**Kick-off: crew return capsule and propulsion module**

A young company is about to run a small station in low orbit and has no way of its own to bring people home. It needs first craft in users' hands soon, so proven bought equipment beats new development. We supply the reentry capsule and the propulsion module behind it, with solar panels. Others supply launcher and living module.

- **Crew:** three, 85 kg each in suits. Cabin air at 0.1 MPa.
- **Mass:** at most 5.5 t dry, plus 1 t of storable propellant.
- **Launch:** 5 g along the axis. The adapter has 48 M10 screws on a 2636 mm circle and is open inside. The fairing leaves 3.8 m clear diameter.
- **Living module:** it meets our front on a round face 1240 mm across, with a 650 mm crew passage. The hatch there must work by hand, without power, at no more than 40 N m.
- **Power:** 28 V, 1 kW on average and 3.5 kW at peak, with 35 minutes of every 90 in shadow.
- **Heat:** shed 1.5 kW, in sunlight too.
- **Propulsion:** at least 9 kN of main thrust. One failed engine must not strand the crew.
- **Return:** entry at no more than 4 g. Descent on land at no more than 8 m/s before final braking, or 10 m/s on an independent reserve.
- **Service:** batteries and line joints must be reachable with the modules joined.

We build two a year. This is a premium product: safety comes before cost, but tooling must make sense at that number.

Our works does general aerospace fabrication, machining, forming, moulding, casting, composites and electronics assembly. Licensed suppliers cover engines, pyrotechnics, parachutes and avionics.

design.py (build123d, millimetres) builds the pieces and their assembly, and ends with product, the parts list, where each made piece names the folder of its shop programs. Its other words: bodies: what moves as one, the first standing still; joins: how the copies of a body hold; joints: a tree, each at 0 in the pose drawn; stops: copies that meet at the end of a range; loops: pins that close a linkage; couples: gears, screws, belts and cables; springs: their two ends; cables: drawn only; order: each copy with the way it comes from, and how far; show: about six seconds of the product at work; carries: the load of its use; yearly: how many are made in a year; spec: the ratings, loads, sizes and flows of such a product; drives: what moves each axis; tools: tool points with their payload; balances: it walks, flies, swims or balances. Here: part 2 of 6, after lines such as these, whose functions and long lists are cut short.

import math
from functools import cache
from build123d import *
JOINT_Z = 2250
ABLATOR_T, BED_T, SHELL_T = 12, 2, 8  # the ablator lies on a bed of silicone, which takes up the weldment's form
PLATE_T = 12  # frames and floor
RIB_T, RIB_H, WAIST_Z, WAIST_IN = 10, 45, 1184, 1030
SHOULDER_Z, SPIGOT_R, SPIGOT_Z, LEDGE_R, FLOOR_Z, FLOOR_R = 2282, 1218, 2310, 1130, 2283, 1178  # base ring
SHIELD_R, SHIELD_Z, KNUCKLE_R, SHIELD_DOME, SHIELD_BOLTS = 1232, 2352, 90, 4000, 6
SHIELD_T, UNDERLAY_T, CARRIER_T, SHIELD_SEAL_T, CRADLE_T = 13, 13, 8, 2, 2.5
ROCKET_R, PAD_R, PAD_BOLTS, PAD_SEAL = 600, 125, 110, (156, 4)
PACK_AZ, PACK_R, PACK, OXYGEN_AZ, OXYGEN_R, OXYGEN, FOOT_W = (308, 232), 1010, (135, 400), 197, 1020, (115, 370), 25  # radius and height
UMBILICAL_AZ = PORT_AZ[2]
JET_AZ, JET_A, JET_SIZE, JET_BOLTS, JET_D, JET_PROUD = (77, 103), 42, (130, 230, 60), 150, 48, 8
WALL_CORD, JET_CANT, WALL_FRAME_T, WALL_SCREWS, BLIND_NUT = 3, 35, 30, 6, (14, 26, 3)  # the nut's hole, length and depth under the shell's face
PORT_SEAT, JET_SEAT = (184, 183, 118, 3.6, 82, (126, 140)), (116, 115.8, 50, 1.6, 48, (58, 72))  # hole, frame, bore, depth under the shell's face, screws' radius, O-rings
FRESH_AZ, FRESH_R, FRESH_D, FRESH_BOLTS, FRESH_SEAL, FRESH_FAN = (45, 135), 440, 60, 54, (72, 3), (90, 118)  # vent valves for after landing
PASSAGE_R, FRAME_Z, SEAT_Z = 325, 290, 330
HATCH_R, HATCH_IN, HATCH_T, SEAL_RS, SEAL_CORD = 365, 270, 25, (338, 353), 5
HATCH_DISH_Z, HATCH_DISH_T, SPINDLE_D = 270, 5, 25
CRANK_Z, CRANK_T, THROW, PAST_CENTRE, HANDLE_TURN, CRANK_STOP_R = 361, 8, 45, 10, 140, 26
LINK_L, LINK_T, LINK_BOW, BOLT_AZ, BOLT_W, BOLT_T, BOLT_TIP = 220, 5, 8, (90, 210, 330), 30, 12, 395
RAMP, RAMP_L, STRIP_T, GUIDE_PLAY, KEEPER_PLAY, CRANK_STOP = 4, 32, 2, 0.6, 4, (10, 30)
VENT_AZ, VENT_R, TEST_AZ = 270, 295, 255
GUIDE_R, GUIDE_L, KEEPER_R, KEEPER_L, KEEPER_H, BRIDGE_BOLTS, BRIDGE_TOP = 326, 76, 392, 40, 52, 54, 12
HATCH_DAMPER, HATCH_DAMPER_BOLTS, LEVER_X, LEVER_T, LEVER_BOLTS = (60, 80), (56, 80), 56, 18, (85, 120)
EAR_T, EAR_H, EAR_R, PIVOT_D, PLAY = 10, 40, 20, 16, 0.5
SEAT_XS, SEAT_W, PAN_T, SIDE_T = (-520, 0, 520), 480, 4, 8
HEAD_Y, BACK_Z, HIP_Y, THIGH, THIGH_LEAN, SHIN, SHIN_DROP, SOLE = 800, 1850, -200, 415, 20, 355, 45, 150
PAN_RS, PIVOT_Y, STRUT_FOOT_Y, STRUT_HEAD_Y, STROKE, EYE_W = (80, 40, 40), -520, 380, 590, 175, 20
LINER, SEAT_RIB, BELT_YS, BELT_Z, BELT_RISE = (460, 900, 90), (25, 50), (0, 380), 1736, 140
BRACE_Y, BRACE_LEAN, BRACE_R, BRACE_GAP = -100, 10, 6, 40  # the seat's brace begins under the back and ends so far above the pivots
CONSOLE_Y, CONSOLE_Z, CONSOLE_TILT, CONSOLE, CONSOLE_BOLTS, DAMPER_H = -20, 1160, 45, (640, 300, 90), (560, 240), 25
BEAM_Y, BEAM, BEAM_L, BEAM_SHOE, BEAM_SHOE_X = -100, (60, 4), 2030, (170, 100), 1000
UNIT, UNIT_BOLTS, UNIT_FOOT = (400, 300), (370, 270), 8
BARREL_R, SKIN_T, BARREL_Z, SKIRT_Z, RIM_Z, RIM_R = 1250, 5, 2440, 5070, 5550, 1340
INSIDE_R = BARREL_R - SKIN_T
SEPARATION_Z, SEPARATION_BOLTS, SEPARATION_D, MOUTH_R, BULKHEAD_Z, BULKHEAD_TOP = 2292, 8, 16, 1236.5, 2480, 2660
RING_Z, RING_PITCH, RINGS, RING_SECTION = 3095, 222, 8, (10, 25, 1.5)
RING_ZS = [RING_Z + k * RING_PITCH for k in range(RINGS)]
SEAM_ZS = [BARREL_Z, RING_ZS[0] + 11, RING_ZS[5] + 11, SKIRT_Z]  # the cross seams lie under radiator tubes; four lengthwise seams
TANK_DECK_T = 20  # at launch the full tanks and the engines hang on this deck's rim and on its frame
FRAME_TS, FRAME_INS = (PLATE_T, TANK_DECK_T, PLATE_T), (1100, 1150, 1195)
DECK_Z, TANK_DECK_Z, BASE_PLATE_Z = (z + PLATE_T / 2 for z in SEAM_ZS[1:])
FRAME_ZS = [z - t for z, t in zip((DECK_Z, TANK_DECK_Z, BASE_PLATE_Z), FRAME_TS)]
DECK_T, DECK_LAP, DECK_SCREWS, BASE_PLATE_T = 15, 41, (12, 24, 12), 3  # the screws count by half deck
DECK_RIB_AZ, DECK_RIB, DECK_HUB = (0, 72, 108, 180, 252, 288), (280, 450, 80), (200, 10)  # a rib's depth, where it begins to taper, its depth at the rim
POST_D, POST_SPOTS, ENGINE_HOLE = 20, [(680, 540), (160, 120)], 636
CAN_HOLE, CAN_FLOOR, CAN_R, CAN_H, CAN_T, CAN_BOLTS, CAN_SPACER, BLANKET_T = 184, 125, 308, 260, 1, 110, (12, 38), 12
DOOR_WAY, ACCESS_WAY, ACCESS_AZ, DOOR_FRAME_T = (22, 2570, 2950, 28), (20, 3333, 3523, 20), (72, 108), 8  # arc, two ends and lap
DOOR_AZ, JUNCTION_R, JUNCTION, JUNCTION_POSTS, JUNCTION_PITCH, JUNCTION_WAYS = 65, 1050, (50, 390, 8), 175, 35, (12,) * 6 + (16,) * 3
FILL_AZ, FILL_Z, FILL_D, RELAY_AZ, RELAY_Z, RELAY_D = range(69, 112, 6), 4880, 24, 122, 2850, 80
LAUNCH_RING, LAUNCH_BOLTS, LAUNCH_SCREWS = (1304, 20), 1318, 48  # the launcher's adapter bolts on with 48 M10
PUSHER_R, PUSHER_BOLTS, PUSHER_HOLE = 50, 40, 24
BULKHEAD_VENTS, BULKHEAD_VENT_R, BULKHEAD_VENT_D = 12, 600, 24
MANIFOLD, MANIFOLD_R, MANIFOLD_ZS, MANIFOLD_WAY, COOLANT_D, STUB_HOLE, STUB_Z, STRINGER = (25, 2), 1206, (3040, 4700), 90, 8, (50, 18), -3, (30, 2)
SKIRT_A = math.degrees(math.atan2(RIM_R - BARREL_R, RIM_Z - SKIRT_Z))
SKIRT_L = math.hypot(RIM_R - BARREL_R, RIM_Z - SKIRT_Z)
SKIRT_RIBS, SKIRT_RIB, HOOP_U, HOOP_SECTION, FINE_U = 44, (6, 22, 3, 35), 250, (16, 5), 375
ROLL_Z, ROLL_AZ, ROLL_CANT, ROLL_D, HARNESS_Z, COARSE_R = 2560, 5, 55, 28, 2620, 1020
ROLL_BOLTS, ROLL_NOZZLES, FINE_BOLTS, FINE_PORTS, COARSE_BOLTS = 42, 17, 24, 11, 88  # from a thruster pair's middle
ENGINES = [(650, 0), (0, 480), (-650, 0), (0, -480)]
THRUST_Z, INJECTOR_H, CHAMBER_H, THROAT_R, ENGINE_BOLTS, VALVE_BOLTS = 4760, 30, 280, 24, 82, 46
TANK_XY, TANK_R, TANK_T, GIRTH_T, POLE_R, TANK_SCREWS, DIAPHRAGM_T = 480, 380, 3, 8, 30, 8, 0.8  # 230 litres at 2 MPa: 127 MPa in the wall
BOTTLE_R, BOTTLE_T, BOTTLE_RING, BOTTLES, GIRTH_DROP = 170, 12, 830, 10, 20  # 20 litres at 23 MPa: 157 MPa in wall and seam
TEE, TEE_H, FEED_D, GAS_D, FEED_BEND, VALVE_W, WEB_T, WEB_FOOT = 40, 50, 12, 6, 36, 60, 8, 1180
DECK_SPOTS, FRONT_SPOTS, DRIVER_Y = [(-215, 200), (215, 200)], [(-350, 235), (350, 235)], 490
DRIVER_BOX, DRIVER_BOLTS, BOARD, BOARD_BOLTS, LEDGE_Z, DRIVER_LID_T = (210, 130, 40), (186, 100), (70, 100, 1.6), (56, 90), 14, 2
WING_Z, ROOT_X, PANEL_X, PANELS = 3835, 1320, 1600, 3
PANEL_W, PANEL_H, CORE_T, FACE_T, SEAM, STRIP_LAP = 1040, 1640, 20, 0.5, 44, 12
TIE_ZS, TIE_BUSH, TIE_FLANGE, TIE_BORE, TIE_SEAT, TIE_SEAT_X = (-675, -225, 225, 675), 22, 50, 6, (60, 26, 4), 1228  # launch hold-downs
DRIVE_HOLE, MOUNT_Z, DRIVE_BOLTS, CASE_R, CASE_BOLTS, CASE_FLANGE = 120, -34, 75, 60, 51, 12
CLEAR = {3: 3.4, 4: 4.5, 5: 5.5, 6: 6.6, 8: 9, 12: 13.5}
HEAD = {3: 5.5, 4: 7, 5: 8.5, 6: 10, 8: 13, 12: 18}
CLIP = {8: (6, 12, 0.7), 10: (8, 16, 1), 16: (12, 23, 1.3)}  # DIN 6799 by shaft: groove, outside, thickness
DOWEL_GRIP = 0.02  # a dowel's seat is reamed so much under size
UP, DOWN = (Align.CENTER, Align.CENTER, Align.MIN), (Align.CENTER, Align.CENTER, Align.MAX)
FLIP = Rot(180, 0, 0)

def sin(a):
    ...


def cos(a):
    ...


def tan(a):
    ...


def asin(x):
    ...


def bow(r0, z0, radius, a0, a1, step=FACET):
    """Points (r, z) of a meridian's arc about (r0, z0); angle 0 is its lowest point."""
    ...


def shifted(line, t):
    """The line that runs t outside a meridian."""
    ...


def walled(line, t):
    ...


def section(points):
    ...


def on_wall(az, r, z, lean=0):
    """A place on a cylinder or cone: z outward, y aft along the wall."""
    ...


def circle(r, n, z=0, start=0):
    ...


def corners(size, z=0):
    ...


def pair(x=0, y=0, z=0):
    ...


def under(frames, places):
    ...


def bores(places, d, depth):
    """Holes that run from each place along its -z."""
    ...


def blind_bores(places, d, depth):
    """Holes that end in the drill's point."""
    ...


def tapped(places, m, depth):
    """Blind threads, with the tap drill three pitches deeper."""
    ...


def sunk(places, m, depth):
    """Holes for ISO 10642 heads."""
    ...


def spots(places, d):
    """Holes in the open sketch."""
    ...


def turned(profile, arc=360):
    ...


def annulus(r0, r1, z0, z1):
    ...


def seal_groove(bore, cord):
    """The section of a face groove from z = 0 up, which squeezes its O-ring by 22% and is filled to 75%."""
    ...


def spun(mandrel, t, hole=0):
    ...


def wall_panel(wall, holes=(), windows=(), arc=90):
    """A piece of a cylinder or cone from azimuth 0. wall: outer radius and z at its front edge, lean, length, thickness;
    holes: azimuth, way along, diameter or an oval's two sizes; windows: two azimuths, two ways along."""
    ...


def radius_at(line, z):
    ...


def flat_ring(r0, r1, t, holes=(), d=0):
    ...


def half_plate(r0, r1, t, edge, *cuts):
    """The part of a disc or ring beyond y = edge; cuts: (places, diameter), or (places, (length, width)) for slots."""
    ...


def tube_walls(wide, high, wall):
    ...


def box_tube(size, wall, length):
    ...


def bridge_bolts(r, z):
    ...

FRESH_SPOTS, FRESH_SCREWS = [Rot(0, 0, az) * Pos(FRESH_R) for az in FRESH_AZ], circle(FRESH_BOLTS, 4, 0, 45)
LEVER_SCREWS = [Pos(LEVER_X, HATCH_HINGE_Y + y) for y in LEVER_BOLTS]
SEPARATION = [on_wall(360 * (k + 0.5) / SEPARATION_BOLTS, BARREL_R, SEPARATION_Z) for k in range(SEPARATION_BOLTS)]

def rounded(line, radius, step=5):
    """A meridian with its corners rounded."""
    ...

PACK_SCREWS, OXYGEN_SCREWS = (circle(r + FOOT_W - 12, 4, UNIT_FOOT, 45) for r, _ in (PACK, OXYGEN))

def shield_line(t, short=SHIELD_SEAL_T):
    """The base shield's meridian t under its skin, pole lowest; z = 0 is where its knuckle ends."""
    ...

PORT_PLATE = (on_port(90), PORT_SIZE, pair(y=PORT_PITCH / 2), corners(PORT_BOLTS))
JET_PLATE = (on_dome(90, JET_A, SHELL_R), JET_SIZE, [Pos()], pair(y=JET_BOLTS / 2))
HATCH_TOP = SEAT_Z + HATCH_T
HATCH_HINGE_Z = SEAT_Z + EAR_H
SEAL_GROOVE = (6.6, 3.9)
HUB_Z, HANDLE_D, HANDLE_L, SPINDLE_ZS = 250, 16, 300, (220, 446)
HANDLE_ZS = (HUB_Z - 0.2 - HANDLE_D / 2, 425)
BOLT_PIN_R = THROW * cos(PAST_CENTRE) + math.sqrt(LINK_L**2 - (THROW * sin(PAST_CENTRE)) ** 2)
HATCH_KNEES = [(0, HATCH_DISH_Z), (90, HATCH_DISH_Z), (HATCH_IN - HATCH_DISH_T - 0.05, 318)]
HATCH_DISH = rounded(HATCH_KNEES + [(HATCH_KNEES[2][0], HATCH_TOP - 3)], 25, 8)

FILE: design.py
HATCH_CONE = rounded(HATCH_KNEES[:2] + [tuple(a + 1.29 * (b - a) for a, b in zip(*HATCH_KNEES[1:]))], 25, 8)  # the dish's cone, run on over the rim
HATCH_SHIELD = [[(r, line[0][1])] + line[1:] for r, line in ((25.2, shifted(HATCH_CONE, HATCH_DISH_T + 0.1)), (25.6, shifted(HATCH_CONE, HATCH_DISH_T + 0.1 + ABLATOR_T)))]
HATCH_HUB = ([(24.4, HUB_Z), (24.9, HUB_Z + 0.5), (24.9, HATCH_DISH_Z), (36, HATCH_DISH_Z), (36, CRANK_Z - 0.7), (35.5, CRANK_Z - 0.2)],
             [(13.5, HUB_Z), (SPINDLE_D / 2, HUB_Z + 2), (SPINDLE_D / 2, CRANK_Z - 2.2), (13.5, CRANK_Z - 0.2)])
SPINDLE = ([(11.5, SPINDLE_ZS[0]), (SPINDLE_D / 2 - 0.03, SPINDLE_ZS[0] + 2), (SPINDLE_D / 2 - 0.03, SPINDLE_ZS[1] - 2), (11.5, SPINDLE_ZS[1])], [])
SPINDLE_ENDS = [Pos(0, 0, SPINDLE_ZS[0]) * FLIP, Pos(0, 0, SPINDLE_ZS[1])]
VENT, TEST_PORT = Rot(0, 0, VENT_AZ) * Pos(VENT_R, 0, HATCH_T), Rot(0, 0, TEST_AZ) * Pos((sum(SEAL_RS) + SEAL_CORD - SEAL_GROOVE[0]) / 2, 0, HATCH_T)
STOP_SEAT = CRANK_STOP[1] - CRANK_T - 0.2
SPINDLE_GROOVE = (10.1, 270, 4)  # root radius, start, width


def lathe_profile(shape):
    """shape: the outside and the bore, each as (r, z) with z rising."""
    outer, inner = shape
    return outer + (inner[::-1] or [(0, outer[-1][1]), (0, outer[0][1])])


def make_hatch_rim():
    with BuildPart() as rim:
        add(flat_ring(HATCH_IN, HATCH_R, HATCH_T))
        for r in SEAL_RS:  # the space between the two seals is the leak tester's
            revolve(section(annulus(r + SEAL_CORD / 2 - SEAL_GROOVE[0], r + SEAL_CORD / 2, 0, SEAL_GROOVE[1])), Axis.Z, mode=Mode.SUBTRACT)
        tapped(bridge_bolts(GUIDE_R, HATCH_T) + under(Pos(0, 0, HATCH_T), LEVER_SCREWS), 8, 14)
        bores([VENT], 16, HATCH_T)
        tapped([TEST_PORT], 10, 11)
        bores([TEST_PORT], 3, HATCH_T)
    return rim.part


BONDED_T = 1.5


def make_bonded_seal(m):
    return flat_ring(m / 2 + 0.35, {10: 8, 16: 12}[m], BONDED_T)


def screw_in(m, length, across_flats, high, cap):
    """A fitting with its thread under z = 0, a hexagon, and a cap or knob of that diameter and height."""
    with BuildPart() as fitting:
        Cylinder(m / 2, length, align=DOWN)
        with BuildSketch():
            RegularPolygon(across_flats / 2, 6, major_radius=False)
        extrude(amount=high)
        with Locations((0, 0, high)):
            Cylinder(cap[0] / 2, cap[1], align=UP)
        bores([Pos(0, 0, -length) * FLIP], m / 2, 6)
    return fitting.part


def make_equalising_valve():
    return screw_in(16, HATCH_T + BONDED_T, 24, 22, (40, 16))


def make_test_coupling():
    return screw_in(10, 10 + BONDED_T, 17, 8, (12, 16))


def make_hatch_dish():
    return spun(HATCH_DISH, HATCH_DISH_T, 50)


VENT_WAY = Rot(0, 0, VENT_AZ) * Pos(VENT_R, 0, SEAT_Z - 26) * FLIP


def make_hatch_shield():
    with BuildPart() as shield:
        revolve(section(HATCH_SHIELD[0] + HATCH_SHIELD[1][::-1]), Axis.Z)
        bores([VENT_WAY], 16, 24)  # for the equalising valve's air and key
    return shield.part


def make_antenna():
    return screw_in(16, 20 + BONDED_T, 24, 12, (36, 60))


def make_vent_valve():
    """After landing the two open, and their fans draw fresh air through the cabin; until then each poppet lies flush with the crown shield."""
    d, high = FRESH_FAN
    with BuildPart() as valve:
        add(flat_ring(0, FRESH_BOLTS + 11, UNIT_FOOT, FRESH_SCREWS, CLEAR[6]))
        Cylinder(d / 2, high, align=UP)
        Cylinder(FRESH_D / 2 - 0.1, SEAT_Z - FRAME_Z + ABLATOR_T, align=DOWN)
        revolve(seal_groove(*FRESH_SEAL), Axis.Z, mode=Mode.SUBTRACT)
        bores([Pos(0, 0, high)], d - 20, 12)
    return valve.part


def make_hatch_damper_housing():
    """Lies on the hinge's axis. On the ground the door's 110 N m lower it at 0.55 rad/s, and it meets its stop at a crawl."""
    d, long = HATCH_DAMPER
    with BuildPart() as housing:
        with BuildSketch(Plane.XY.offset(-EAR_H)):
            Rectangle(long, HATCH_DAMPER_BOLTS[1] + 18)
            spots(corners(HATCH_DAMPER_BOLTS), CLEAR[8])
        extrude(amount=UNIT_FOOT)
        Box(long, d / 2, EAR_H, align=DOWN)
        Cylinder(d / 2, long, rotation=(0, 90, 0))
        bores([on_wall(0, long / 2, 0)], 20.1, long - 10)
    return housing.part


def make_hatch_damper_rotor():
    low, wide = HATCH_TOP - HATCH_HINGE_Z, 24
    with BuildPart() as rotor:
        with Locations(on_wall(0, LEVER_X + wide / 2, 0)):
            Cylinder(20, wide, align=DOWN)
            Cylinder(10, LEVER_X + wide / 2 + HATCH_DAMPER[1] / 2 - 10.2, align=DOWN)
        with BuildSketch(Plane.XY.offset(low)):
            with Locations((LEVER_X, 0)):
                Rectangle(wide, LEVER_BOLTS[1] + 12, align=(Align.CENTER, Align.MIN))
            spots([Pos(LEVER_X, y) for y in LEVER_BOLTS], CLEAR[8])
        extrude(amount=LEVER_T)
    return rotor.part


def make_hatch_hub():
    with BuildPart() as hub:
        revolve(section(lathe_profile(HATCH_HUB)), Axis.Z)
        blind_bores([Pos(-CRANK_STOP_R, 0, CRANK_Z - 0.2)], CRANK_STOP[0] - DOWEL_GRIP, STOP_SEAT + 1)
    return hub.part


def make_hatch_spindle():
    r, z, w = SPINDLE_GROOVE
    with BuildPart() as spindle:
        revolve(section(lathe_profile(SPINDLE)), Axis.Z)
        revolve(section(annulus(r, SPINDLE_D, z, z + w)), Axis.Z, mode=Mode.SUBTRACT)
        bores([on_wall(0, SPINDLE_D, z) for z in HANDLE_ZS], HANDLE_D + 0.1, 2 * SPINDLE_D)
        bores(SPINDLE_ENDS, 8, 20)
    return spindle.part


def make_hatch_handle():
    return flat_ring(0, HANDLE_D / 2, HANDLE_L)


CRANK_PINS = [Rot(0, 0, az + PAST_CENTRE) * Pos(THROW, 0) for az in BOLT_AZ]


def make_hatch_crank():
    with BuildPart() as crank:
        with BuildSketch():
            Circle(THROW + 14)
            Circle(SPINDLE_D / 2, mode=Mode.SUBTRACT)
            spots(CRANK_PINS, 6)
            SlotArc(Edge.make_circle(CRANK_STOP_R, start_angle=180.75, end_angle=179.25 + HANDLE_TURN), CRANK_STOP[0] + 0.8, mode=Mode.SUBTRACT)  # its ends stop the handle
        extrude(amount=CRANK_T)
    return crank.part


def make_hatch_link():
    """Bowed, to pass the next link's pin when the bolts are drawn."""
    with BuildPart() as link:
        with BuildSketch():
            SlotArc(Edge.make_three_point_arc((0, 0), (LINK_L / 2, -LINK_BOW), (LINK_L, 0)), 18)
            spots([Pos(), Pos(LINK_L, 0)], 8.1)
        extrude(amount=LINK_T)
    return link.part


BOLT_FRAME = Pos(0, 0, -BOLT_T) * Rot(90, 0, 0) * Pos(0, 0, -BOLT_W / 2)  # a bolt is milled lying on its side


def make_hatch_bolt():
    """Its ramp of 1 in 8 runs under the keeper's shoe and draws the door down on the seals, fully only at dead centre.
    It rubs with 2.5 times its load, on PTFE alone: at a friction of 0.1 the seals' 5 kN take 23 N m at the handle, and 40 N m give 9 kN."""
    with BuildPart() as bolt:
        with BuildSketch():
            tip = BOLT_TIP - BOLT_PIN_R
            Polygon((-12, 0), (tip, 0), (tip, BOLT_T - RAMP), (tip - RAMP_L, BOLT_T), (-12, BOLT_T), align=None)
        extrude(amount=BOLT_W)
        bores([BOLT_FRAME.inverse()], 6, BOLT_T)
    return bolt.part


def bridge(height, length, play):
    """A block with a slot for a bolt, screwed down on both sides."""
    with BuildPart() as part:
        with BuildSketch():
            RectangleRounded(length, BRIDGE_BOLTS + 22, 4)
            spots(pair(y=BRIDGE_BOLTS / 2), CLEAR[8])
        extrude(amount=height + BRIDGE_TOP)
        Box(length, BOLT_W + play, height, align=UP, mode=Mode.SUBTRACT)
    return part.part


GUIDE_H, RAMP_A = BOLT_T + 2 * STRIP_T + 0.2, math.degrees(math.atan2(RAMP, RAMP_L))
SHOE_W, SHOE_GAP = BOLT_W + KEEPER_PLAY - 0.2, 0.08  # past dead centre the ramp has drawn back so much
SHOE_T = KEEPER_H - HATCH_T - STRIP_T - BOLT_T + (KEEPER_R - BOLT_TIP + RAMP_L) * tan(RAMP_A) - SHOE_GAP - STRIP_T / cos(RAMP_A)
SHOE_FRAME = Rot(90, 0, 0) * Pos(0, 0, -SHOE_W / 2)  # a shoe is milled lying on its side


def make_bolt_guide():
    return bridge(GUIDE_H, GUIDE_L, GUIDE_PLAY)


def make_bolt_keeper():
    with BuildPart() as keeper:
        add(bridge(KEEPER_H, KEEPER_L, KEEPER_PLAY))
        bores([Pos(0, 0, KEEPER_H + BRIDGE_TOP)], CLEAR[6], BRIDGE_TOP)
    return keeper.part


def make_keeper_shoe():
    with BuildPart() as shoe:
        with BuildSketch():
            x = KEEPER_L / 2
            Polygon((x, 0), (-x, 0), (-x, x * tan(RAMP_A) - SHOE_T), (x, -x * tan(RAMP_A) - SHOE_T), align=None)
        extrude(amount=SHOE_W)
        bores([SHOE_FRAME.inverse()], 6, 2 * SHOE_T)
    return shoe.part


def make_slide_strip(length):
    with BuildPart() as strip:
        Box(length, BOLT_W, STRIP_T, align=UP)
    return strip.part


def make_hatch_arm():
    """x runs from the hinge toward the hatch's centre, y toward the cabin; the tail meets the frame when it is open."""
    with BuildPart() as arm:
        with BuildSketch():
            low = HATCH_TOP - HATCH_HINGE_Z
            Polygon((-EAR_H, 0), (-15, low), (170, low), (170, low + 8), (60, 25), (-EAR_H, 25), align=None)
            Circle(EAR_R)
            Circle(PIVOT_D / 2, mode=Mode.SUBTRACT)
        extrude(amount=SIDE_T)
    return arm.part


EAR_FOOT = EAR_R * cos(25) + (EAR_H + EAR_R * sin(25)) * tan(25)


def make_ear():
    with BuildPart() as ear:
        with BuildSketch():
            with BuildLine():
                side = (EAR_R * cos(25), EAR_R * sin(25))
                Polyline((-side[0], side[1]), (-EAR_FOOT, -EAR_H), (EAR_FOOT, -EAR_H), side)
                ThreePointArc(side, (0, EAR_R), (-side[0], side[1]))
            make_face()
            Circle(PIVOT_D / 2, mode=Mode.SUBTRACT)
        extrude(amount=EAR_T)
    return ear.part


def pin_shape(d, grip, arbor=0):
    """A headed pin whose shank runs up from z = 0, with a groove for an E-clip after the grip; an arbor carries a torsion spring."""
    r, head, end = d / 2 - 0.03, d / 2 + 4, grip + CLIP[d][2] + 3.1
    start = [(head + 3, -arbor - 3), (head + 3, -arbor), (head - 0.5, -arbor), (head - 0.5, 0)] if arbor else [(head, -4), (head, 0)]
    return (start + [(r, 0), (r, end - 0.8), (r - 0.8, end)], []), (CLIP[d][0] / 2, grip, CLIP[d][2] + 0.1)


def pin(shape, groove):
    with BuildPart() as part:
        revolve(section(lathe_profile(shape)), Axis.Z)
        revolve(section(annulus(groove[0], 20, groove[1], groove[1] + groove[2])), Axis.Z, mode=Mode.SUBTRACT)
    return part.part


PIVOT_PIN = pin_shape(PIVOT_D, EAR_T + PLAY + SIDE_T + 0.2)
STRUT_PIN = pin_shape(PIVOT_D, 2 * (EAR_T + PLAY) + EYE_W + 0.2)


def make_pivot_pin():
    return pin(*PIVOT_PIN)


def make_strut_pin():
    return pin(*STRUT_PIN)


# ================================================================ capsule: seats and console
KNEE_Y, KNEE_Z = HIP_Y - THIGH * sin(THIGH_LEAN), BACK_Z - THIGH * cos(THIGH_LEAN)
HEEL_Y, HEEL_Z = KNEE_Y - SHIN * cos(SHIN_DROP), KNEE_Z + SHIN * sin(SHIN_DROP)
TOE_Y, TOE_Z = HEEL_Y - SOLE * sin(SHIN_DROP), HEEL_Z - SOLE * cos(SHIN_DROP)
PAN = [(HEAD_Y, BACK_Z), (HIP_Y, BACK_Z), (KNEE_Y, KNEE_Z), (HEEL_Y, HEEL_Z), (TOE_Y, TOE_Z)]  # the sitter's side, from head to toes
PIVOT_Z, STRUT_HEAD_Z = FLOOR_Z - EAR_H, BACK_Z + PAN_T + EAR_H
STRUT_L = math.hypot(STRUT_HEAD_Y - STRUT_FOOT_Y, PIVOT_Z - STRUT_HEAD_Z)


def make_seat_pan():
    hip, knee, heel = PAN_RS
    with BuildPart() as pan:
        with BuildSketch(Plane.YZ):
            Polygon(*PAN, *shifted(PAN, PAN_T)[::-1], align=None)
            for line, radii in ((PAN, (hip, knee + PAN_T, heel)), (shifted(PAN, PAN_T), (hip + PAN_T, knee, heel + PAN_T))):
                for corner, radius in zip(line[1:], radii):
                    fillet(vertices().sort_by_distance(corner)[0], radius)
        extrude(amount=SEAT_W / 2, both=True)
    return pan.part


def make_seat_side():
    with BuildPart() as side:
        with BuildSketch():
            Polygon((HEAD_Y, BACK_Z + 30), (HEAD_Y, BACK_Z - 130), (HIP_Y + 150, BACK_Z - 130), (KNEE_Y + 50, KNEE_Z - 60), (KNEE_Y - 40, KNEE_Z - 60), (TOE_Y - 26, TOE_Z - 15),
                    (PIVOT_Y - 28, PIVOT_Z + 22), (PIVOT_Y + 22, PIVOT_Z + 22), (HIP_Y + 60, BACK_Z + 90), align=None)
            Polygon((HEEL_Y + 50, HEEL_Z + 60), (KNEE_Y - 10, KNEE_Z + 110), (HIP_Y - 60, BACK_Z + 80), (PIVOT_Y + 30, PIVOT_Z - 130), align=None, mode=Mode.SUBTRACT)
            fillet(vertices(), 15)
            spots([Pos(PIVOT_Y, PIVOT_Z)], PIVOT_D)
            spots([Pos(y, BELT_Z) for y in BELT_YS], 8)
        extrude(amount=SIDE_T)
    return side.part


def make_seat_rib():
    """Two of them lead the strut's thrust from its ears to the seat's sides."""
    (low, high), x = SEAT_RIB, SEAT_W / 2 - 0.05
    with BuildPart() as rib:
        with BuildSketch():
            Polygon((-x, 0), (x, 0), (x, low), (x / 3, high), (-x / 3, high), (-x, low), align=None)
        extrude(amount=SIDE_T)
    return rib.part


BRACE_W, BRACE_Z, BRACE_END = SEAT_W - 0.1, BACK_Z + PAN_T, PIVOT_Z - BRACE_GAP
BRACE = [(BRACE_Y, BRACE_Z), (PIVOT_Y - (BRACE_END - BRACE_Z) * tan(BRACE_LEAN), BRACE_Z), (PIVOT_Y, BRACE_END)]  # its outer face


def make_seat_brace():
    """Ties the sides together from the hip down to the pivots, so that a sideways load goes into the floor and doesn't prise the strut's eyes."""
    with BuildPart() as brace:
        with BuildSketch(Plane.YZ):
            Polygon(*walled(BRACE, PAN_T), align=None)
            for line, radius in ((BRACE, BRACE_R + PAN_T), (shifted(BRACE, PAN_T), BRACE_R)):
                fillet(vertices().sort_by_distance(line[1])[0], radius)
        extrude(amount=BRACE_W / 2, both=True)
    return brace.part


BELT_T = 2
BELT_ENDS = [on_wall(az, BELT_T - SEAT_W / 2, 0) for az in (0, 180)]

def make_seat_belt():
    x = SEAT_W / 2
    line = rounded([(-x, 16), (-x, -BELT_RISE), (x, -BELT_RISE), (x, 16)], 100, 15)
    with BuildPart() as belt:
        extrude(section(walled(line, -BELT_T)), 22, both=True)
        with Locations((0, 0, -BELT_RISE)):
            Box(70, 54, 14, align=DOWN)
        bores(BELT_ENDS, CLEAR[8], BELT_T)
    return belt.part


def make_seat_liner():
    w, length, h = LINER
    with BuildPart() as liner:
        with BuildSketch():
            RectangleRounded(w, length, 30)
        extrude(amount=h, taper=3)
        with BuildSketch(Plane.XY.offset(h)):  # hollows for the back and the helmet
            with Locations((0, 130)):
                RectangleRounded(w - 70, 590, 90)
            with Locations((0, -275)):
                Circle(150)
        extrude(amount=-55, taper=25, mode=Mode.SUBTRACT)
    return liner.part


def strut_eye():
    with BuildPart() as eye:
        Cylinder(EAR_R - 2, EYE_W, rotation=(0, 90, 0))
        Box(EYE_W, 24, 45, align=UP)
        Cylinder(PIVOT_D / 2, EYE_W, rotation=(0, 90, 0), mode=Mode.SUBTRACT)
    return eye.part


def make_strut_cylinder():
    with BuildPart() as cylinder:
        revolve(section([(0, 45), (30, 45), (30, STRUT_L - 70), (12.05, STRUT_L - 70), (12.05, 60), (0, 60)]), Axis.Z)
        add(strut_eye())
    return cylinder.part


def make_strut_rod():
    with BuildPart() as rod:
        revolve(section(annulus(0, 12, 40, STRUT_L - 60)), Axis.Z)
        add(strut_eye())
    return rod.part


# The console hangs over the crew's bellies, 640 from the eyes and 560 from the shoulders, outside the hatch's swing.
# Suited knees of sitters from 1.60 to 1.80 m stay 60 or more from it and from its beam, and the seats' lift takes them further away.
CONSOLE_AT, CONSOLE_DECK_W = Pos(0, CONSOLE_Y, CONSOLE_Z) * Rot(-CONSOLE_TILT, 0, 0), CONSOLE[0] + 30
BEAM_Z = WAIST_Z + PLATE_T - BEAM[0] / 2


def make_console_deck():
    with BuildPart() as deck:
        with BuildSketch():
            Rectangle(CONSOLE_DECK_W, CONSOLE[1] - 20)
            spots(corners(CONSOLE_BOLTS), CLEAR[8])
        extrude(amount=SIDE_T)
    return deck.part


def make_console_cheek():
    half, rim = CONSOLE[1] / 2, BEAM[0] / 2 + 22
    with BuildPart() as cheek:
        with BuildSketch():
            Polygon(*[tuple((CONSOLE_AT * Pos(0, y, z)).position)[1:] for y, z in ((half, -12), (half, 30), (-half, 30), (-half, -12))],
                    (BEAM_Y - rim, BEAM_Z + rim), (BEAM_Y - rim, BEAM_Z - rim), align=None)
            with Locations((BEAM_Y, BEAM_Z)):
                RectangleRounded(BEAM[0] + 0.4, BEAM[0] + 0.4, 2 * BEAM[1], mode=Mode.SUBTRACT)
        extrude(amount=SIDE_T)
    return cheek.part


def make_console_beam():
    return box_tube(*BEAM, BEAM_L)


def make_beam_shoe():
    with BuildPart() as shoe:
        with BuildSketch():
            RectangleRounded(*BEAM_SHOE, 10)
        extrude(amount=PLATE_T)
    return shoe.part


def make_console_damper():
    with BuildPart() as damper:
        Cylinder(22, DAMPER_H, align=UP)
        Cylinder(4, DAMPER_H + 12, align=UP)
        bores([FLIP], 8, 14)
    return damper.part


def make_console():
    with BuildPart() as console:
        Box(*CONSOLE, align=UP)
        with Locations(*[(x, -35, CONSOLE[2]) for x in (-205, 0, 205)]):  # three displays under a row of keys
            Box(190, 180, 4, align=DOWN, mode=Mode.SUBTRACT)
        with Locations((0, 105, CONSOLE[2])):
            with GridLocations(60, 0, 10, 1):
                Box(30, 30, 5, align=UP)
        bores(under(corners(CONSOLE_BOLTS), [FLIP]), 8, 16)
    return console.part


# ================================================================ bought units
UNITS = {  # height, kg, as sold
    "Cabin battery": (240, 75, "silver-zinc battery 28 V 300 Ah, fused"), "Flight computer": (220, 38, "triple-redundant guidance computer 28 V 90 W"),
    "Inertial unit": (240, 42, "inertial measurement unit with satellite receiver 28 V 70 W"), "Air cleaner": (300, 55, "cabin air cleaner with fans 28 V 120 W"),
    "Heat exchanger": (280, 48, "condensing heat exchanger with coolant pump 28 V 80 W"),
    "Cabin distributor": (220, 40, "power, valve and pyrotechnic distributor 28 V 60 A"), "Cabin radio": (220, 36, "voice, telemetry and beacon radio 28 V 110 W"),
    "Main battery": (260, 60, "nickel-cadmium battery 28 V 30 Ah, fused"), "Emergency battery": (240, 70, "silver-zinc emergency battery 28 V 220 Ah, fused"),
    "Power regulator": (280, 55, "array regulator and fused bus distributor 28 V 3.5 kW"), "Pump pack": (300, 50, "twin coolant pump pack with accumulator 28 V 100 W"),
    "Gas panel": (200, 35, "pressurant and breathing gas regulator panel 23 MPa, with fill, check and relief valves"), "Propulsion controller": (220, 30, "valve and cutter driver with relay terminal 28 V 150 W")}
SOCKET_Z, SOCKET_XS, SOCKET_L = 60, (-120, -60, 0, 60, 120), 18
WALL_CANS = (65, 135)  # how far the umbilical's socket and a thruster reach under the shell's face


def make_unit(name):
    """A boxed unit on its foot plate, ribbed on top, with a row of sockets toward +y."""
    h = UNITS[name][0]
    with BuildPart() as box:
        with BuildSketch():
            RectangleRounded(*UNIT, 10)
            spots(corners(UNIT_BOLTS), CLEAR[8])
        extrude(amount=UNIT_FOOT)
        Box(UNIT[0] - 60, UNIT[1] - 60, h - 8, align=UP)
        with GridLocations(60, 0, 5, 1):
            Box(6, UNIT[1] - 60, h, align=UP)
        with Locations(*[Pos(x, UNIT[1] / 2 - 30, SOCKET_Z) * Rot(-90, 0, 0) for x in SOCKET_XS]):
            Cylinder(16, SOCKET_L, align=UP)
    return box.part


def canister(size, screws):
    """An upright vessel on a round foot."""
    r, high = size
    with BuildPart() as vessel:
        add(flat_ring(0, r + FOOT_W, UNIT_FOOT, screws, CLEAR[8]))
        Cylinder(r, high, align=UP)
        fillet(edges().group_by(Axis.Z)[-1], 50)
    return vessel.part


def make_hydrazine_pack():
    """Stands on the floor, where no landing reaches it. Tank, valves and unions lie in a welded can that is open only to the outside."""
    return canister(PACK, PACK_SCREWS)


REGULATOR_H = 50


def make_oxygen_bottle():
    """Its 3.9 kg feed the three suits and make up the cabin's air, from the umbilical's release until after landing."""
    with BuildPart() as bottle:
        add(canister(OXYGEN, OXYGEN_SCREWS))
        with Locations((0, 0, OXYGEN[1])):
            Box(80, 90, REGULATOR_H, align=UP)
        with Locations(*under(on_wall(180, 40, OXYGEN[1] + REGULATOR_H / 2), [Pos(x) for x in (-30, 0, 30)])):
            Cylinder(10, SOCKET_L, align=UP)
    return bottle.part


def nozzles(places, d, length):
    """Thruster bells whose exits lie at the places and look along z."""
    with Locations(*places):
        Cylinder(d / 2, length, align=DOWN)
        Cone(d / 8, d / 2 - 1.5, 0.8 * d, align=DOWN, mode=Mode.SUBTRACT)


def scarfed_nozzles(places, d, length, exit_d, cant):
    """Bells that lean toward each place's +x, cut off flush in round plugs."""
    with Locations(*places):
        Cylinder(d / 2, length, align=DOWN)
    with Locations(*under(places, [Rot(0, cant, 0)])):
        Cone(exit_d / 4, 3 * exit_d / 4, 2.4 * exit_d, mode=Mode.SUBTRACT)


def wall_unit(plate, seat, jets=True):
    """Screwed from the cabin to its frame, metal on metal, over two O-rings. Valves and lines lie in a welded can that is open only to the outside."""
    ports, (_, d, _, sunk_by, bolts, seals) = plate[2], seat
    face = -sunk_by - WALL_FRAME_T
    with BuildPart() as body:
        add(Pos(0, 0, face - UNIT_FOOT) * flat_ring(0, d / 2, UNIT_FOOT, circle(bolts, WALL_SCREWS), CLEAR[6]))
        for bore in seals:
            revolve(Pos(0, 0, face) * FLIP * seal_groove(bore, WALL_CORD), Axis.Z, mode=Mode.SUBTRACT)
        with Locations(*under(ports, [Pos(0, 0, face - UNIT_FOOT)])):
            Cylinder(28, WALL_CANS[jets] + face - UNIT_FOOT, align=DOWN)
        if jets and len(ports) > 1:  # the two lean opposite ways round the axis: one alone rolls the capsule with 100 N m, both together pitch or yaw it
            scarfed_nozzles([port * Pos(0, 0, JET_PROUD) * Rot(0, 0, 180 * k) for k, port in enumerate(ports)], JET_D, JET_PROUD - face, 28, JET_CANT)
        elif jets:
            nozzles(under(ports, [Pos(0, 0, JET_PROUD)]), JET_D, JET_PROUD - face)
        else:
            with Locations(*under(ports, [Pos(0, 0, JET_PROUD)])):
                Cylinder(JET_D / 2, JET_PROUD - face, align=DOWN)
    return body.part


def make_entry_thruster_pair():
    return wall_unit(PORT_PLATE, PORT_SEAT)


def make_entry_thruster():
    return wall_unit(JET_PLATE, JET_SEAT)


def make_umbilical_socket():
    return wall_unit(PORT_PLATE, PORT_SEAT, jets=False)


def pad_unit(jets):
    with BuildPart() as body:
        add(flat_ring(0, PAD_R, UNIT_FOOT, circle(PAD_BOLTS, 4), CLEAR[8]))
        Cylinder(95, 70, align=UP)
        nozzles(circle(52, jets, 95), 44, 30)
        revolve(seal_groove(*PAD_SEAL), Axis.Z, mode=Mode.SUBTRACT)
    return body.part


def make_landing_rocket():
    return pad_unit(6)


def make_altimeter():
    return pad_unit(2)


def make_coarse_thruster_pair():
    with BuildPart() as body:
        Box(90, 200, 30, align=UP)
        nozzles(pair(y=45, z=150), 64, 130)
        bores(under(pair(y=COARSE_BOLTS), [FLIP]), 6, 14)
    return body.part


def make_fine_thruster_pair():
    with BuildPart() as body:
        Box(40, 64, 26, align=UP)
        nozzles([Pos(0, y, 36) for y in (-12, 12)], 18, 12)
        bores(under(pair(y=FINE_BOLTS), [FLIP]), 5, 12)
    return body.part


ROLL_W, ROLL_SEAT = 40, 0.17


def make_roll_thruster_pair():
    with BuildPart() as body:  # the nozzles lean round the axis, each for 5 N m of roll, and end flush with the skin
        Box(ROLL_W, 110, 70, align=DOWN)
        scarfed_nozzles(pair(y=ROLL_NOZZLES, z=SKIN_T), ROLL_D, 10, 9, ROLL_CANT)
        bores(pair(y=ROLL_BOLTS), 5, 12)
    return body.part


# ================================================================ propulsion module: barrel and skirt
def cradle(t):
    """The line t outside the base shield's knuckle where the capsule sits on the module."""
    return [(r, SHIELD_Z - z) for r, z in shield_line(-t)[-11:-6]]


# The capsule stands in a 45 degree cradle, which bears the launch load and can't jam; the mouth clears the ablator by 2 to 4 all round.
FRONT_RING = [(BARREL_R - 2, JOINT_Z), (BARREL_R, JOINT_Z), (BARREL_R, BARREL_Z), (INSIDE_R - 0.1, BARREL_Z), (INSIDE_R - 0.1, BULKHEAD_Z), (1190, BULKHEAD_Z),
              (1190, BULKHEAD_Z - 10), (1234, BULKHEAD_Z - 10), (1234, 2412), (1203, 2438), *cradle(CRADLE_T), (MOUTH_R, 2380), (MOUTH_R, SHOULDER_Z - 2)]
SEPARATION_HEAD = 26


def make_front_ring():
    with BuildPart() as ring:
        revolve(section(FRONT_RING), Axis.Z, 180)
        bores(under(SEPARATION[: SEPARATION_BOLTS // 2], [Pos(0, 0, 1)]), SEPARATION_D + 0.25, 17)
        with Locations(*under(SEPARATION[: SEPARATION_BOLTS // 2], [Pos(0, 0, 1)])):
            Cone(0, SEPARATION_HEAD / 2 + 1, SEPARATION_HEAD / 2 + 1, align=DOWN, mode=Mode.SUBTRACT)
    return ring.part


def make_cradle_pad():
    return turned(cradle(0.02) + cradle(CRADLE_T - 0.02)[::-1])  # 3 thick, squeezed to 2.5


def make_separation_bolt():
    """Its shoulder seats on the base ring. It parts in the gap outside the ablator, and the stub plugs its own hole."""
    head, r, seat = SEPARATION_HEAD / 2, SEPARATION_D / 2, SPIGOT_R - BARREL_R
    with BuildPart() as bolt:
        revolve(section([(0, 0), (head, 0), (r, r - head), (r, seat), (6, seat), (6, seat - 18), (0, seat - 18)]), Axis.Z)
        with BuildSketch():
            RegularPolygon(4.6, 6)
        extrude(amount=-5, mode=Mode.SUBTRACT)
    return bolt.part


BULKHEAD_T, BULKHEAD_H, BULKHEAD_LIP = 5, BULKHEAD_TOP - BULKHEAD_Z, 1170
BULKHEAD_R = (BULKHEAD_LIP**2 + BULKHEAD_H**2) / (2 * BULKHEAD_H)
BULKHEAD_BOW = bow(0, BULKHEAD_R, BULKHEAD_R, asin((PUSHER_R + 20) / BULKHEAD_R), asin(BULKHEAD_LIP / BULKHEAD_R), 1)
BULKHEAD = [(0, BULKHEAD_BOW[0][1])] + BULKHEAD_BOW + [(1225, BULKHEAD_H)]
PUSHER_SCREWS, PUSHER_Z = circle(PUSHER_BOLTS, 4, BULKHEAD[0][1]), BULKHEAD_TOP - BULKHEAD[0][1] + BULKHEAD_T
BULKHEAD_WAYS = [Pos(0, 0, BULKHEAD_R) * Rot(0, 0, 360 * k / BULKHEAD_VENTS) * Rot(0, asin(BULKHEAD_VENT_R / BULKHEAD_R), 0) * Pos(0, 0, 0.5 - BULKHEAD_R) for k in range(BULKHEAD_VENTS)]


def make_front_bulkhead():
    """The cradle's pad seals the room between it and the base shield; its vents let that air into the barrel during the climb."""
    with BuildPart() as bulkhead:
        add(spun(BULKHEAD, BULKHEAD_T, PUSHER_HOLE))
        bores(PUSHER_SCREWS, CLEAR[6], BULKHEAD_T)
        bores(BULKHEAD_WAYS, BULKHEAD_VENT_D, BULKHEAD_T + 1)
    return bulkhead.part


def make_separation_pusher():
    """Cocked, with its plunger on the base shield's pole: it parts the modules at 0.2 m/s once the bolts have fired."""
    with BuildPart() as pusher:
        add(flat_ring(0, PUSHER_R, 12, circle(PUSHER_BOLTS, 4), 6))
        Cylinder(25, 110, align=UP)
        Cylinder(PUSHER_HOLE / 2 - 2, PUSHER_Z - SHIELD_Z + shield_line(0)[0][1], align=DOWN)
    return pusher.part


def skin(course, holes=()):
    """The wall and holes of a barrel panel; holes: azimuth from its middle, z, diameter."""
    z0, z1 = SEAM_ZS[course : course + 2]
    return (BARREL_R, z0, 0, z1 - z0, SKIN_T), [(45 + az, z - z0, d) for az, z, d in holes if z0 < z < z1]


def doorway(course, az, way):
    """The window for a door in a panel of that course; az counts from the panel's middle."""
    arc, z0, z1, _ = way
    return 45 + az - arc / 2, 45 + az + arc / 2, z0 - SEAM_ZS[course], z1 - SEAM_ZS[course]


COOLANT_HOLES = [(0, z + STUB_Z, STUB_HOLE) for z in RING_ZS]  # room for the torch round each stub, under its radiator tube
TIE_Y = PANEL_W / 2 + SEAM - (PANEL_X - ROOT_X)  # the folded panels' middle
TIE_HOLES = [[(way * asin(TIE_Y / (BARREL_R - SKIN_T / 2)), WING_Z + z, (TIE_SEAT[0] + 3.3, TIE_SEAT[0] + 0.2)) for z in TIE_ZS] for way in (1, -1)]  # the seats stand along x
DRIVE_WAY = [(0, WING_Z, DRIVE_HOLE)]
ROLL_HOLES = [(az, ROLL_Z + s * dz, d) for az in (-ROLL_AZ, ROLL_AZ) for s in (-1, 1) for dz, d in ((ROLL_NOZZLES, ROLL_D + 1), (ROLL_BOLTS, CLEAR[5]))]
HARNESS_D, UMBILICAL_D = 40, 16
SKINS = {"Front skin": skin(0, COOLANT_HOLES), "Roll skin": skin(0, ROLL_HOLES),
         "Umbilical skin": (*skin(0, COOLANT_HOLES + [(UMBILICAL_AZ - 90, HARNESS_Z, HARNESS_D), (RELAY_AZ - 90, RELAY_Z, RELAY_D)]), [doorway(0, DOOR_AZ - 90, DOOR_WAY)]),
         "Access skin": (*skin(1, COOLANT_HOLES), [doorway(1, az - 90, ACCESS_WAY) for az in ACCESS_AZ]),
         "Radiator skin": skin(1, COOLANT_HOLES), "Drive skin": skin(1, DRIVE_WAY + TIE_HOLES[0]), "Left drive skin": skin(1, DRIVE_WAY + TIE_HOLES[1]),
         "Aft radiator skin": skin(2, COOLANT_HOLES), "Fill skin": skin(2, COOLANT_HOLES + [(az - 90, FILL_Z, FILL_D) for az in FILL_AZ]),
         "Aft skin": skin(2, TIE_HOLES[0]), "Left aft skin": skin(2, TIE_HOLES[1])}
SKIRT = (BARREL_R, SKIRT_Z, SKIRT_A, SKIRT_L, SKIN_T), [(45, FINE_U + s * FINE_BOLTS, CLEAR[5]) for s in (-1, 1)] + [(45, FINE_U + s * FINE_PORTS, 6) for s in (-1, 0, 1)]


def make_front_skin():
    return wall_panel(*SKINS["Front skin"])


def make_umbilical_skin():
    return wall_panel(*SKINS["Umbilical skin"])


def make_roll_skin():
    return wall_panel(*SKINS["Roll skin"])


def make_radiator_skin():
    return wall_panel(*SKINS["Radiator skin"])


def make_access_skin():
    return wall_panel(*SKINS["Access skin"])


def make_drive_skin():
    return wall_panel(*SKINS["Drive skin"])


def make_aft_radiator_skin():
    return wall_panel(*SKINS["Aft radiator skin"])


def make_aft_skin():
    return wall_panel(*SKINS["Aft skin"])


def make_left_drive_skin():
    return wall_panel(*SKINS["Left drive skin"])


def make_left_aft_skin():
    return wall_panel(*SKINS["Left aft skin"])


def make_fill_skin():
    return wall_panel(*SKINS["Fill skin"])


def door_walls(way):
    """A flush door and the frame that doubles the skin round its opening, both from azimuth 0."""
    arc, z0, z1, lap = way
    high, turn = z1 - z0, math.degrees(lap / BARREL_R)
    return (((BARREL_R, z0 + 0.5, 0, high - 1, SKIN_T), (), (), arc - 0.05),
            ((INSIDE_R - 0.05, z0 - lap, 0, high + 2 * lap, DOOR_FRAME_T), (), [(2 * turn, arc, 2 * lap, high)], arc + 2 * turn))


def door_screws(way, az):
    arc, z0, z1, lap = way
    return [on_wall(az + a * (arc - math.degrees(lap / BARREL_R)) / 2, BARREL_R, (z0 + z1) / 2 + b * (z1 - z0 - lap) / 2) for a in (-1, 0, 1) for b in (-1, 0, 1) if a or b]


def door(way):
    wall = door_walls(way)[0]
    with BuildPart() as part:
        add(wall_panel(*wall))
        sunk(door_screws(way, wall[3] / 2), 6, SKIN_T + 1)
    return part.part


def door_frame(way):
    wall = door_walls(way)[1]
    with BuildPart() as frame:
        add(wall_panel(*wall))
        bores(door_screws(way, wall[3] / 2), 6, SKIN_T + DOOR_FRAME_T + 1)
    return frame.part


def make_service_door():
    """The batteries come out through it."""
    return door(DOOR_WAY)


def make_door_frame():
    return door_frame(DOOR_WAY)


def make_access_door():
    """One lies before each junction plate, between two radiator rings."""
    return door(ACCESS_WAY)


def make_access_frame():
    return door_frame(ACCESS_WAY)


FILL_SEAT, FILL_L = 0.12, 36


def make_fill_coupling():
    r = FILL_D / 2 - 0.05
    with BuildPart() as coupling:
        revolve(section([(0, -FILL_L), (r - 2, -FILL_L), (r - 2, -3), (r + 5, -3), (r + 5, 0), (r, 0), (r, SKIN_T), (0, SKIN_T)]), Axis.Z)
        bores([Pos(0, 0, SKIN_T)], FILL_D - 8, 12)
    return coupling.part


def make_relay_antenna():
    return flat_ring(0, RELAY_D / 2 - 0.05, 25)


def make_skirt_panel():
    return wall_panel(*SKIRT)


def make_skirt_rib():
    root, tip, t, start = SKIRT_RIB
    with BuildPart() as rib:
        with BuildSketch():
            Polygon((-root / 2, start), (root / 2, start), (tip / 2, SKIRT_L), (-tip / 2, SKIRT_L), align=None)
        extrude(amount=t)
    return rib.part


RIB_GAP = 0.1
HOOP_LINE = [(BARREL_R + u * sin(SKIRT_A), SKIRT_Z + u * cos(SKIRT_A)) for u in (HOOP_U - HOOP_SECTION[0] / 2, HOOP_U + HOOP_SECTION[0] / 2)]
SKIRT_HOOP = walled(shifted(HOOP_LINE, SKIRT_RIB[2] + RIB_GAP + 0.05), HOOP_SECTION[1])


def make_skirt_hoop():
    return turned(SKIRT_HOOP, 180)


LAUNCH_END = RIM_Z + LAUNCH_RING[1]
LAUNCH_PROFILE = [(r, RIM_Z + 0.05 + (RIM_R - r) * tan(SKIRT_A)) for r in (LAUNCH_RING[0], RIM_R + 1)] + [(RIM_R + 1, LAUNCH_END), (LAUNCH_RING[0], LAUNCH_END)]
LAUNCH_HOLES = circle(LAUNCH_BOLTS, LAUNCH_SCREWS, LAUNCH_END, 180 / LAUNCH_SCREWS)[: LAUNCH_SCREWS // 2]


def make_launch_ring():
    """The craft stands on it, on the launcher's adapter or a ring stand; the nozzles hang inside."""
    with BuildPart() as ring:
        revolve(section(LAUNCH_PROFILE), Axis.Z, 180)
        bores(LAUNCH_HOLES, 10, LAUNCH_RING[1])
    return ring.part


def deck_bolts(k):
    """The screws of one half of the deck on frame k."""
    return circle(FRAME_INS[k] + DECK_LAP / 2 + 2, 2 * DECK_SCREWS[k], 0, 90 / DECK_SCREWS[k])[: DECK_SCREWS[k]]


def barrel_frame(k):
    return half_plate(FRAME_INS[k], INSIDE_R - 0.1, FRAME_TS[k], MANIFOLD_WAY / 2 if k < 2 else 0.05, (deck_bolts(k), 8))


def make_deck_frame():
    return barrel_frame(0)


def make_tank_frame():
    return barrel_frame(1)


def make_aft_frame():
    return barrel_frame(2)


STRINGER_ZS = list(zip([BULKHEAD_Z + BULKHEAD_T, DECK_Z, TANK_DECK_Z], FRAME_ZS))


def stringer(k):
    return box_tube(*STRINGER, STRINGER_ZS[k][1] - STRINGER_ZS[k][0])


def make_front_stringer():
    return stringer(0)


def make_middle_stringer():
    return stringer(1)


def make_aft_stringer():
    return stringer(2)


RING_R = BARREL_R + 0.05


def make_radiator_tube():
    """Half a ring. Coolant enters each ring from the manifold at +y, runs round both ways and leaves at -y.
    The halves are fitted to the barrel's girth, then welded all round and leak-tested on the bench; the ring slides on at 150 C, 7 large."""
    high, wide, t = RING_SECTION
    with BuildPart() as tube:
        revolve(Plane.XZ * Pos(RING_R + high / 2) * tube_walls(high, wide, t), Axis.Z, 180)
        bores([on_wall(90, RING_R + 2 * t, STUB_Z)], COOLANT_D + 0.1, 3 * t)
    return tube.part


STUB_RS = (MANIFOLD_R + MANIFOLD[0] / 2 - MANIFOLD[1], RING_R + RING_SECTION[2])


def make_coolant_stub():
    """Welded from inside, into its radiator tube through the skin's window, then into the manifold, which stands off the skin: the skin holds no coolant."""
    return flat_ring(COOLANT_D / 2 - 1, COOLANT_D / 2, round(STUB_RS[1] - STUB_RS[0]))


HOSE_Z, HOSE_D = 3062, 12
MANIFOLD_HOLES = [(on_wall(0, MANIFOLD[0] / 2, z + STUB_Z - MANIFOLD_ZS[0]), COOLANT_D + 0.1) for z in RING_ZS] + [(on_wall(180, MANIFOLD[0] / 2, HOSE_Z - MANIFOLD_ZS[0]), HOSE_D)]


def make_manifold():
    with BuildPart() as tube:
        add(box_tube(*MANIFOLD, MANIFOLD_ZS[1] - MANIFOLD_ZS[0]))
        for at, d in MANIFOLD_HOLES:
            bores([at], d, MANIFOLD[1] + 1)
    return tube.part


def make_manifold_cap():
    with BuildPart() as cap:
        with BuildSketch():
            RectangleRounded(MANIFOLD[0] - 2, MANIFOLD[0] - 2, 3)
        extrude(amount=MANIFOLD[1])
    return cap.part


MOUNT_W = 2 * math.sqrt((INSIDE_R - 0.1) ** 2 - (BARREL_R + MOUNT_Z + PLATE_T) ** 2)


def make_drive_mount():
    with BuildPart() as mount:
        with BuildSketch():
            with Locations((0, (DECK_Z + FRAME_ZS[1]) / 2 - WING_Z)):
                Rectangle(MOUNT_W, FRAME_ZS[1] - DECK_Z)
            spots([Pos()], DRIVE_HOLE - 7.5)
            spots(circle(DRIVE_BOLTS, 6), 8)
            spots([Pos(0, -400)], 240)
        extrude(amount=PLATE_T)
    return mount.part


# ================================================================ propulsion module: decks, tanks, engines
BOTTLE_SPOTS = circle(BOTTLE_RING, BOTTLES, 0, 180 / BOTTLES)
BOTTLE_BOLTS = circle(BOTTLE_R + 31, 4, 0, 45)
TANK_SPOTS = corners((2 * TANK_XY, 2 * TANK_XY))
TANK_BOLTS = circle(TANK_R + 28, TANK_SCREWS, 0, 180 / TANK_SCREWS)
DECK_WAYS, TANK_DECK_WAYS = pair(540), [Pos(x, 110) for x in (-110, 110)] + [Pos(x, 70) for x in (-1000, 1000)]  # for cables and hoses
JUNCTION_SPOTS, JUNCTION_SCREWS = [Rot(0, 0, az) * Pos(JUNCTION_R) for az in ACCESS_AZ], pair(y=JUNCTION_POSTS)
JUNCTION_HOLES = [Pos(0, JUNCTION_PITCH * (k - (len(JUNCTION_WAYS) - 1) / 2), JUNCTION[2]) for k in range(len(JUNCTION_WAYS))]
UNION_ENDS = (-30, 24)


def make_equipment_deck():
    half = BOTTLE_SPOTS[: BOTTLES // 2]
    threads = under(half, BOTTLE_BOLTS) + under([Pos(*p) for p in DECK_SPOTS + FRONT_SPOTS], corners(UNIT_BOLTS))
    return half_plate(0, FRAME_INS[0] + DECK_LAP, DECK_T, 0.05, (half, 2 * (BOTTLE_R + BOTTLE_T) + 14), (threads, 8), (under(Pos(0, DRIVER_Y), corners(DRIVER_BOLTS)), 6),
                      (deck_bolts(0) + under(JUNCTION_SPOTS, JUNCTION_SCREWS), CLEAR[8]), (DECK_WAYS, 160))


def make_junction_plate():
    """Every tube and lead that comes through the tank deck ends here, 200 behind an access door: it is joined and leak-tested once that deck is in."""
    with BuildPart() as plate:
        with BuildSketch():
            RectangleRounded(*JUNCTION[:2], 10)
            spots(JUNCTION_SCREWS, CLEAR[8])
            for at, m in zip(JUNCTION_HOLES, JUNCTION_WAYS):
                spots([at], m)
        extrude(amount=JUNCTION[2])
    return plate.part


def make_bulkhead_fitting(m):
    return screw_in(m, -UNION_ENDS[0], {12: 17, 16: 19}[m], 8, (16, UNION_ENDS[1] - 8))


def make_deck_rib():
    """Six of them, joined by the hub and its cap, make three beams across the deck's front."""
    (deep, knee, tip), r0, r1 = DECK_RIB, DECK_HUB[0] / 2, FRAME_INS[0] - 10
    with BuildPart() as rib:
        with BuildSketch():
            Polygon((r0, 0), (r1, 0), (r1, tip), (knee, deep), (r0, deep), align=None)
        extrude(amount=WEB_T)
    return rib.part


def make_deck_hub():
    return flat_ring(DECK_HUB[0] / 2 - DECK_HUB[1], DECK_HUB[0] / 2, DECK_RIB[0])


def make_hub_cap():
    return flat_ring(15, DECK_HUB[0] / 2 + 40, PLATE_T)


def make_tank_deck():
    return half_plate(0, FRAME_INS[1] + DECK_LAP, TANK_DECK_T, 0.05, (TANK_SPOTS[:2], 2 * (TANK_R + TANK_T) + 12), (under(TANK_SPOTS[:2], TANK_BOLTS), 8), (deck_bolts(1), CLEAR[8]), (TANK_DECK_WAYS, 100))


WEB_H, VALVE_NOTCH = THRUST_Z - TANK_DECK_Z - TANK_DECK_T, (150, 190)


def thrust_web(x0, x1, engines):
    """A shear web between tank deck and thrust plate, notched for the engines' valves. Its foot ends at the rim, between two of the deck's screws."""
    with BuildPart() as web:
        with BuildSketch():
            Polygon((-WEB_FOOT if x0 < 0 else x0, 0), (WEB_FOOT, 0), (x1, WEB_H), (x0, WEB_H), align=None)
            with Locations(*[(x, WEB_H) for x in engines]):
                RectangleRounded(VALVE_NOTCH[0], 2 * VALVE_NOTCH[1], 30, mode=Mode.SUBTRACT)
            spots([Pos(x, WEB_H / 2) for x in (-220, 220) if x > x0], 240)
        extrude(amount=WEB_T)
    return web.part


THRUST_TIPS = (ENGINES[0][0] + 130, ENGINES[1][1] + 130)
POSTS, POST_L = [at for size in POST_SPOTS for at in corners(size)], BASE_PLATE_Z - THRUST_Z - PLATE_T


def make_long_web():
    return thrust_web(-THRUST_TIPS[0] + 10, THRUST_TIPS[0] - 10, [ENGINES[0][0], ENGINES[2][0]])


def make_short_web():
    return thrust_web(WEB_T / 2, THRUST_TIPS[1] - 10, [ENGINES[1][1]])


def make_thrust_plate():
    (x, y), w, engines = THRUST_TIPS, 110, [Pos(*p) for p in ENGINES]
    with BuildPart() as plate:
        with BuildSketch():
            Polygon((x, -w), (x, w), (w, y), (-w, y), (-x, w), (-x, -w), (-w, -y), (w, -y), align=None)
            fillet(vertices(), 60)
            spots(engines, 2 * VALVE_BOLTS + 28)
            spots(under(engines, circle(ENGINE_BOLTS, 4, 0, 45)), CLEAR[8])
            spots(under(engines, CHAMBER_SCREWS), HEAD[6] + 2)
            spots(under(engines, CAN_SCREWS), 6)
            spots(corners((460, 340)), 180)
            spots(POSTS, CLEAR[8])
        extrude(amount=PLATE_T)
    return plate.part


COARSE_SPOTS = [Rot(0, 0, az) * Pos(COARSE_R, 0) for az in (45, 135, 225, 315)]
FINE_WAYS = circle(FRAME_INS[2] - 45, 4)

def make_base_plate():
    """Each half lies on the aft frame and on four posts, and comes off aft, past the nozzles."""
    engines = [Pos(*p) for p in ENGINES[:3]]
    return half_plate(0, FRAME_INS[2] + DECK_LAP, BASE_PLATE_T, 0.05, (engines, ENGINE_HOLE), (deck_bolts(2) + POSTS, CLEAR[8]),
                      (under(COARSE_SPOTS[:2], pair(y=COARSE_BOLTS)), CLEAR[6]), (COARSE_SPOTS[:2] + FINE_WAYS[:3], 30))


POST_ENDS = [FLIP, Pos(0, 0, POST_L)]


def make_base_post():
    with BuildPart() as post:
        Cylinder(POST_D / 2, POST_L, align=UP)
        tapped(POST_ENDS, 8, 16)
    return post.part


CAN, CAN_SCREWS = rounded([(0, 0), (CAN_FLOOR, 0), (CAN_R, CAN_H)], 10, 15), circle(CAN_BOLTS, 4, 0, 45)
CAN_Z = THRUST_Z + PLATE_T + CAN_SPACER[1] + CAN_T


def make_engine_can():
    """Shuts the chamber off from the bay and is open aft, where the heat leaves; it runs at 700 to 900 C."""
    with BuildPart() as can:
        add(spun(CAN, CAN_T, CAN_HOLE))
        bores(CAN_SCREWS, CLEAR[6], CAN_T)
    return can.part


def make_can_spacer():
    return flat_ring(CLEAR[6] / 2, CAN_SPACER[0] / 2, CAN_SPACER[1])


def make_engine_blanket():
    """Wraps the can and meets the base plate; in a burn of 120 s it lets under 5 kW/m2 into the bay."""
    rim, slope = BASE_PLATE_Z - CAN_Z, (CAN_R - CAN_FLOOR) / CAN_H
    lines = [shifted(CAN, CAN_T + 0.05 + t) for t in (0, BLANKET_T)]
    inner, outer = ([(INJECTOR[0][1][0] + 2, line[0][1])] + line[1:-1] + [(line[-1][0] + slope * (rim - line[-1][1]), rim)] for line in lines)
    with BuildPart() as blanket:
        revolve(section(inner + outer[::-1]), Axis.Z)
        bores(CAN_SCREWS, CAN_SPACER[0] + 0.4, 2 * BLANKET_T)
    return blanket.part


def hemisphere(r, pole):
    line = bow(0, 0, r, asin(pole / r), 90, 3)
    return [(0, line[0][1])] + line[:-1] + [(line[-2][0], 0)]


TANK_HALF, BOTTLE_HALF = hemisphere(TANK_R, POLE_R), hemisphere(BOTTLE_R, POLE_R)
DIAPHRAGM, TEE_BORE = hemisphere(TANK_R - 6, POLE_R), 10


def make_tank_half():
    return spun(TANK_HALF, TANK_T, TEE_BORE)


def make_diaphragm():
    """Parts gas from propellant, and turns inside out as the tank empties."""
    return spun(DIAPHRAGM, DIAPHRAGM_T)


def make_tank_girth():
    return flat_ring(DIAPHRAGM[-1][0] + DIAPHRAGM_T + 0.03, TANK_R + 45, GIRTH_T, TANK_BOLTS, CLEAR[8])


def make_bottle_dome():
    return spun(BOTTLE_HALF, BOTTLE_T)


def make_bottle_neck_dome():
    return spun(BOTTLE_HALF, BOTTLE_T, TEE_BORE)


def make_bottle_girth():
    """Only carries the bottle. The domes meet each other in a square butt, electron-beam welded right through, before it goes on."""
    return flat_ring(round(radius_at(shifted(BOTTLE_HALF, BOTTLE_T), -GIRTH_DROP) + 0.1, 1), BOTTLE_R + 46, GIRTH_T, BOTTLE_BOLTS, CLEAR[8])


TEE_PORT = TEE_H - 18


def make_tee():
    with BuildPart() as tee:
        Box(TEE, TEE, TEE_H, align=UP)
        bores([FLIP], TEE_BORE, TEE_H)
        bores([on_wall(0, TEE / 2, TEE_PORT)], TEE_BORE, TEE)
    return tee.part


ELBOW_PORT = on_wall(0, TEE / 2, TEE_PORT)


def make_elbow():
    with BuildPart() as elbow:
        Box(TEE, TEE, TEE_H, align=UP)
        blind_bores([FLIP], TEE_BORE, TEE_PORT + 6)
        bores([ELBOW_PORT], GAS_D, TEE / 2)
    return elbow.part


# The breathing gas spheres have the helium bottles' shape, in steel, since titanium burns in oxygen.
def make_sphere_dome():
    return make_bottle_dome()


def make_sphere_neck_dome():
    return make_bottle_neck_dome()


def make_sphere_girth():
    return make_bottle_girth()


def make_sphere_elbow():
    return make_elbow()
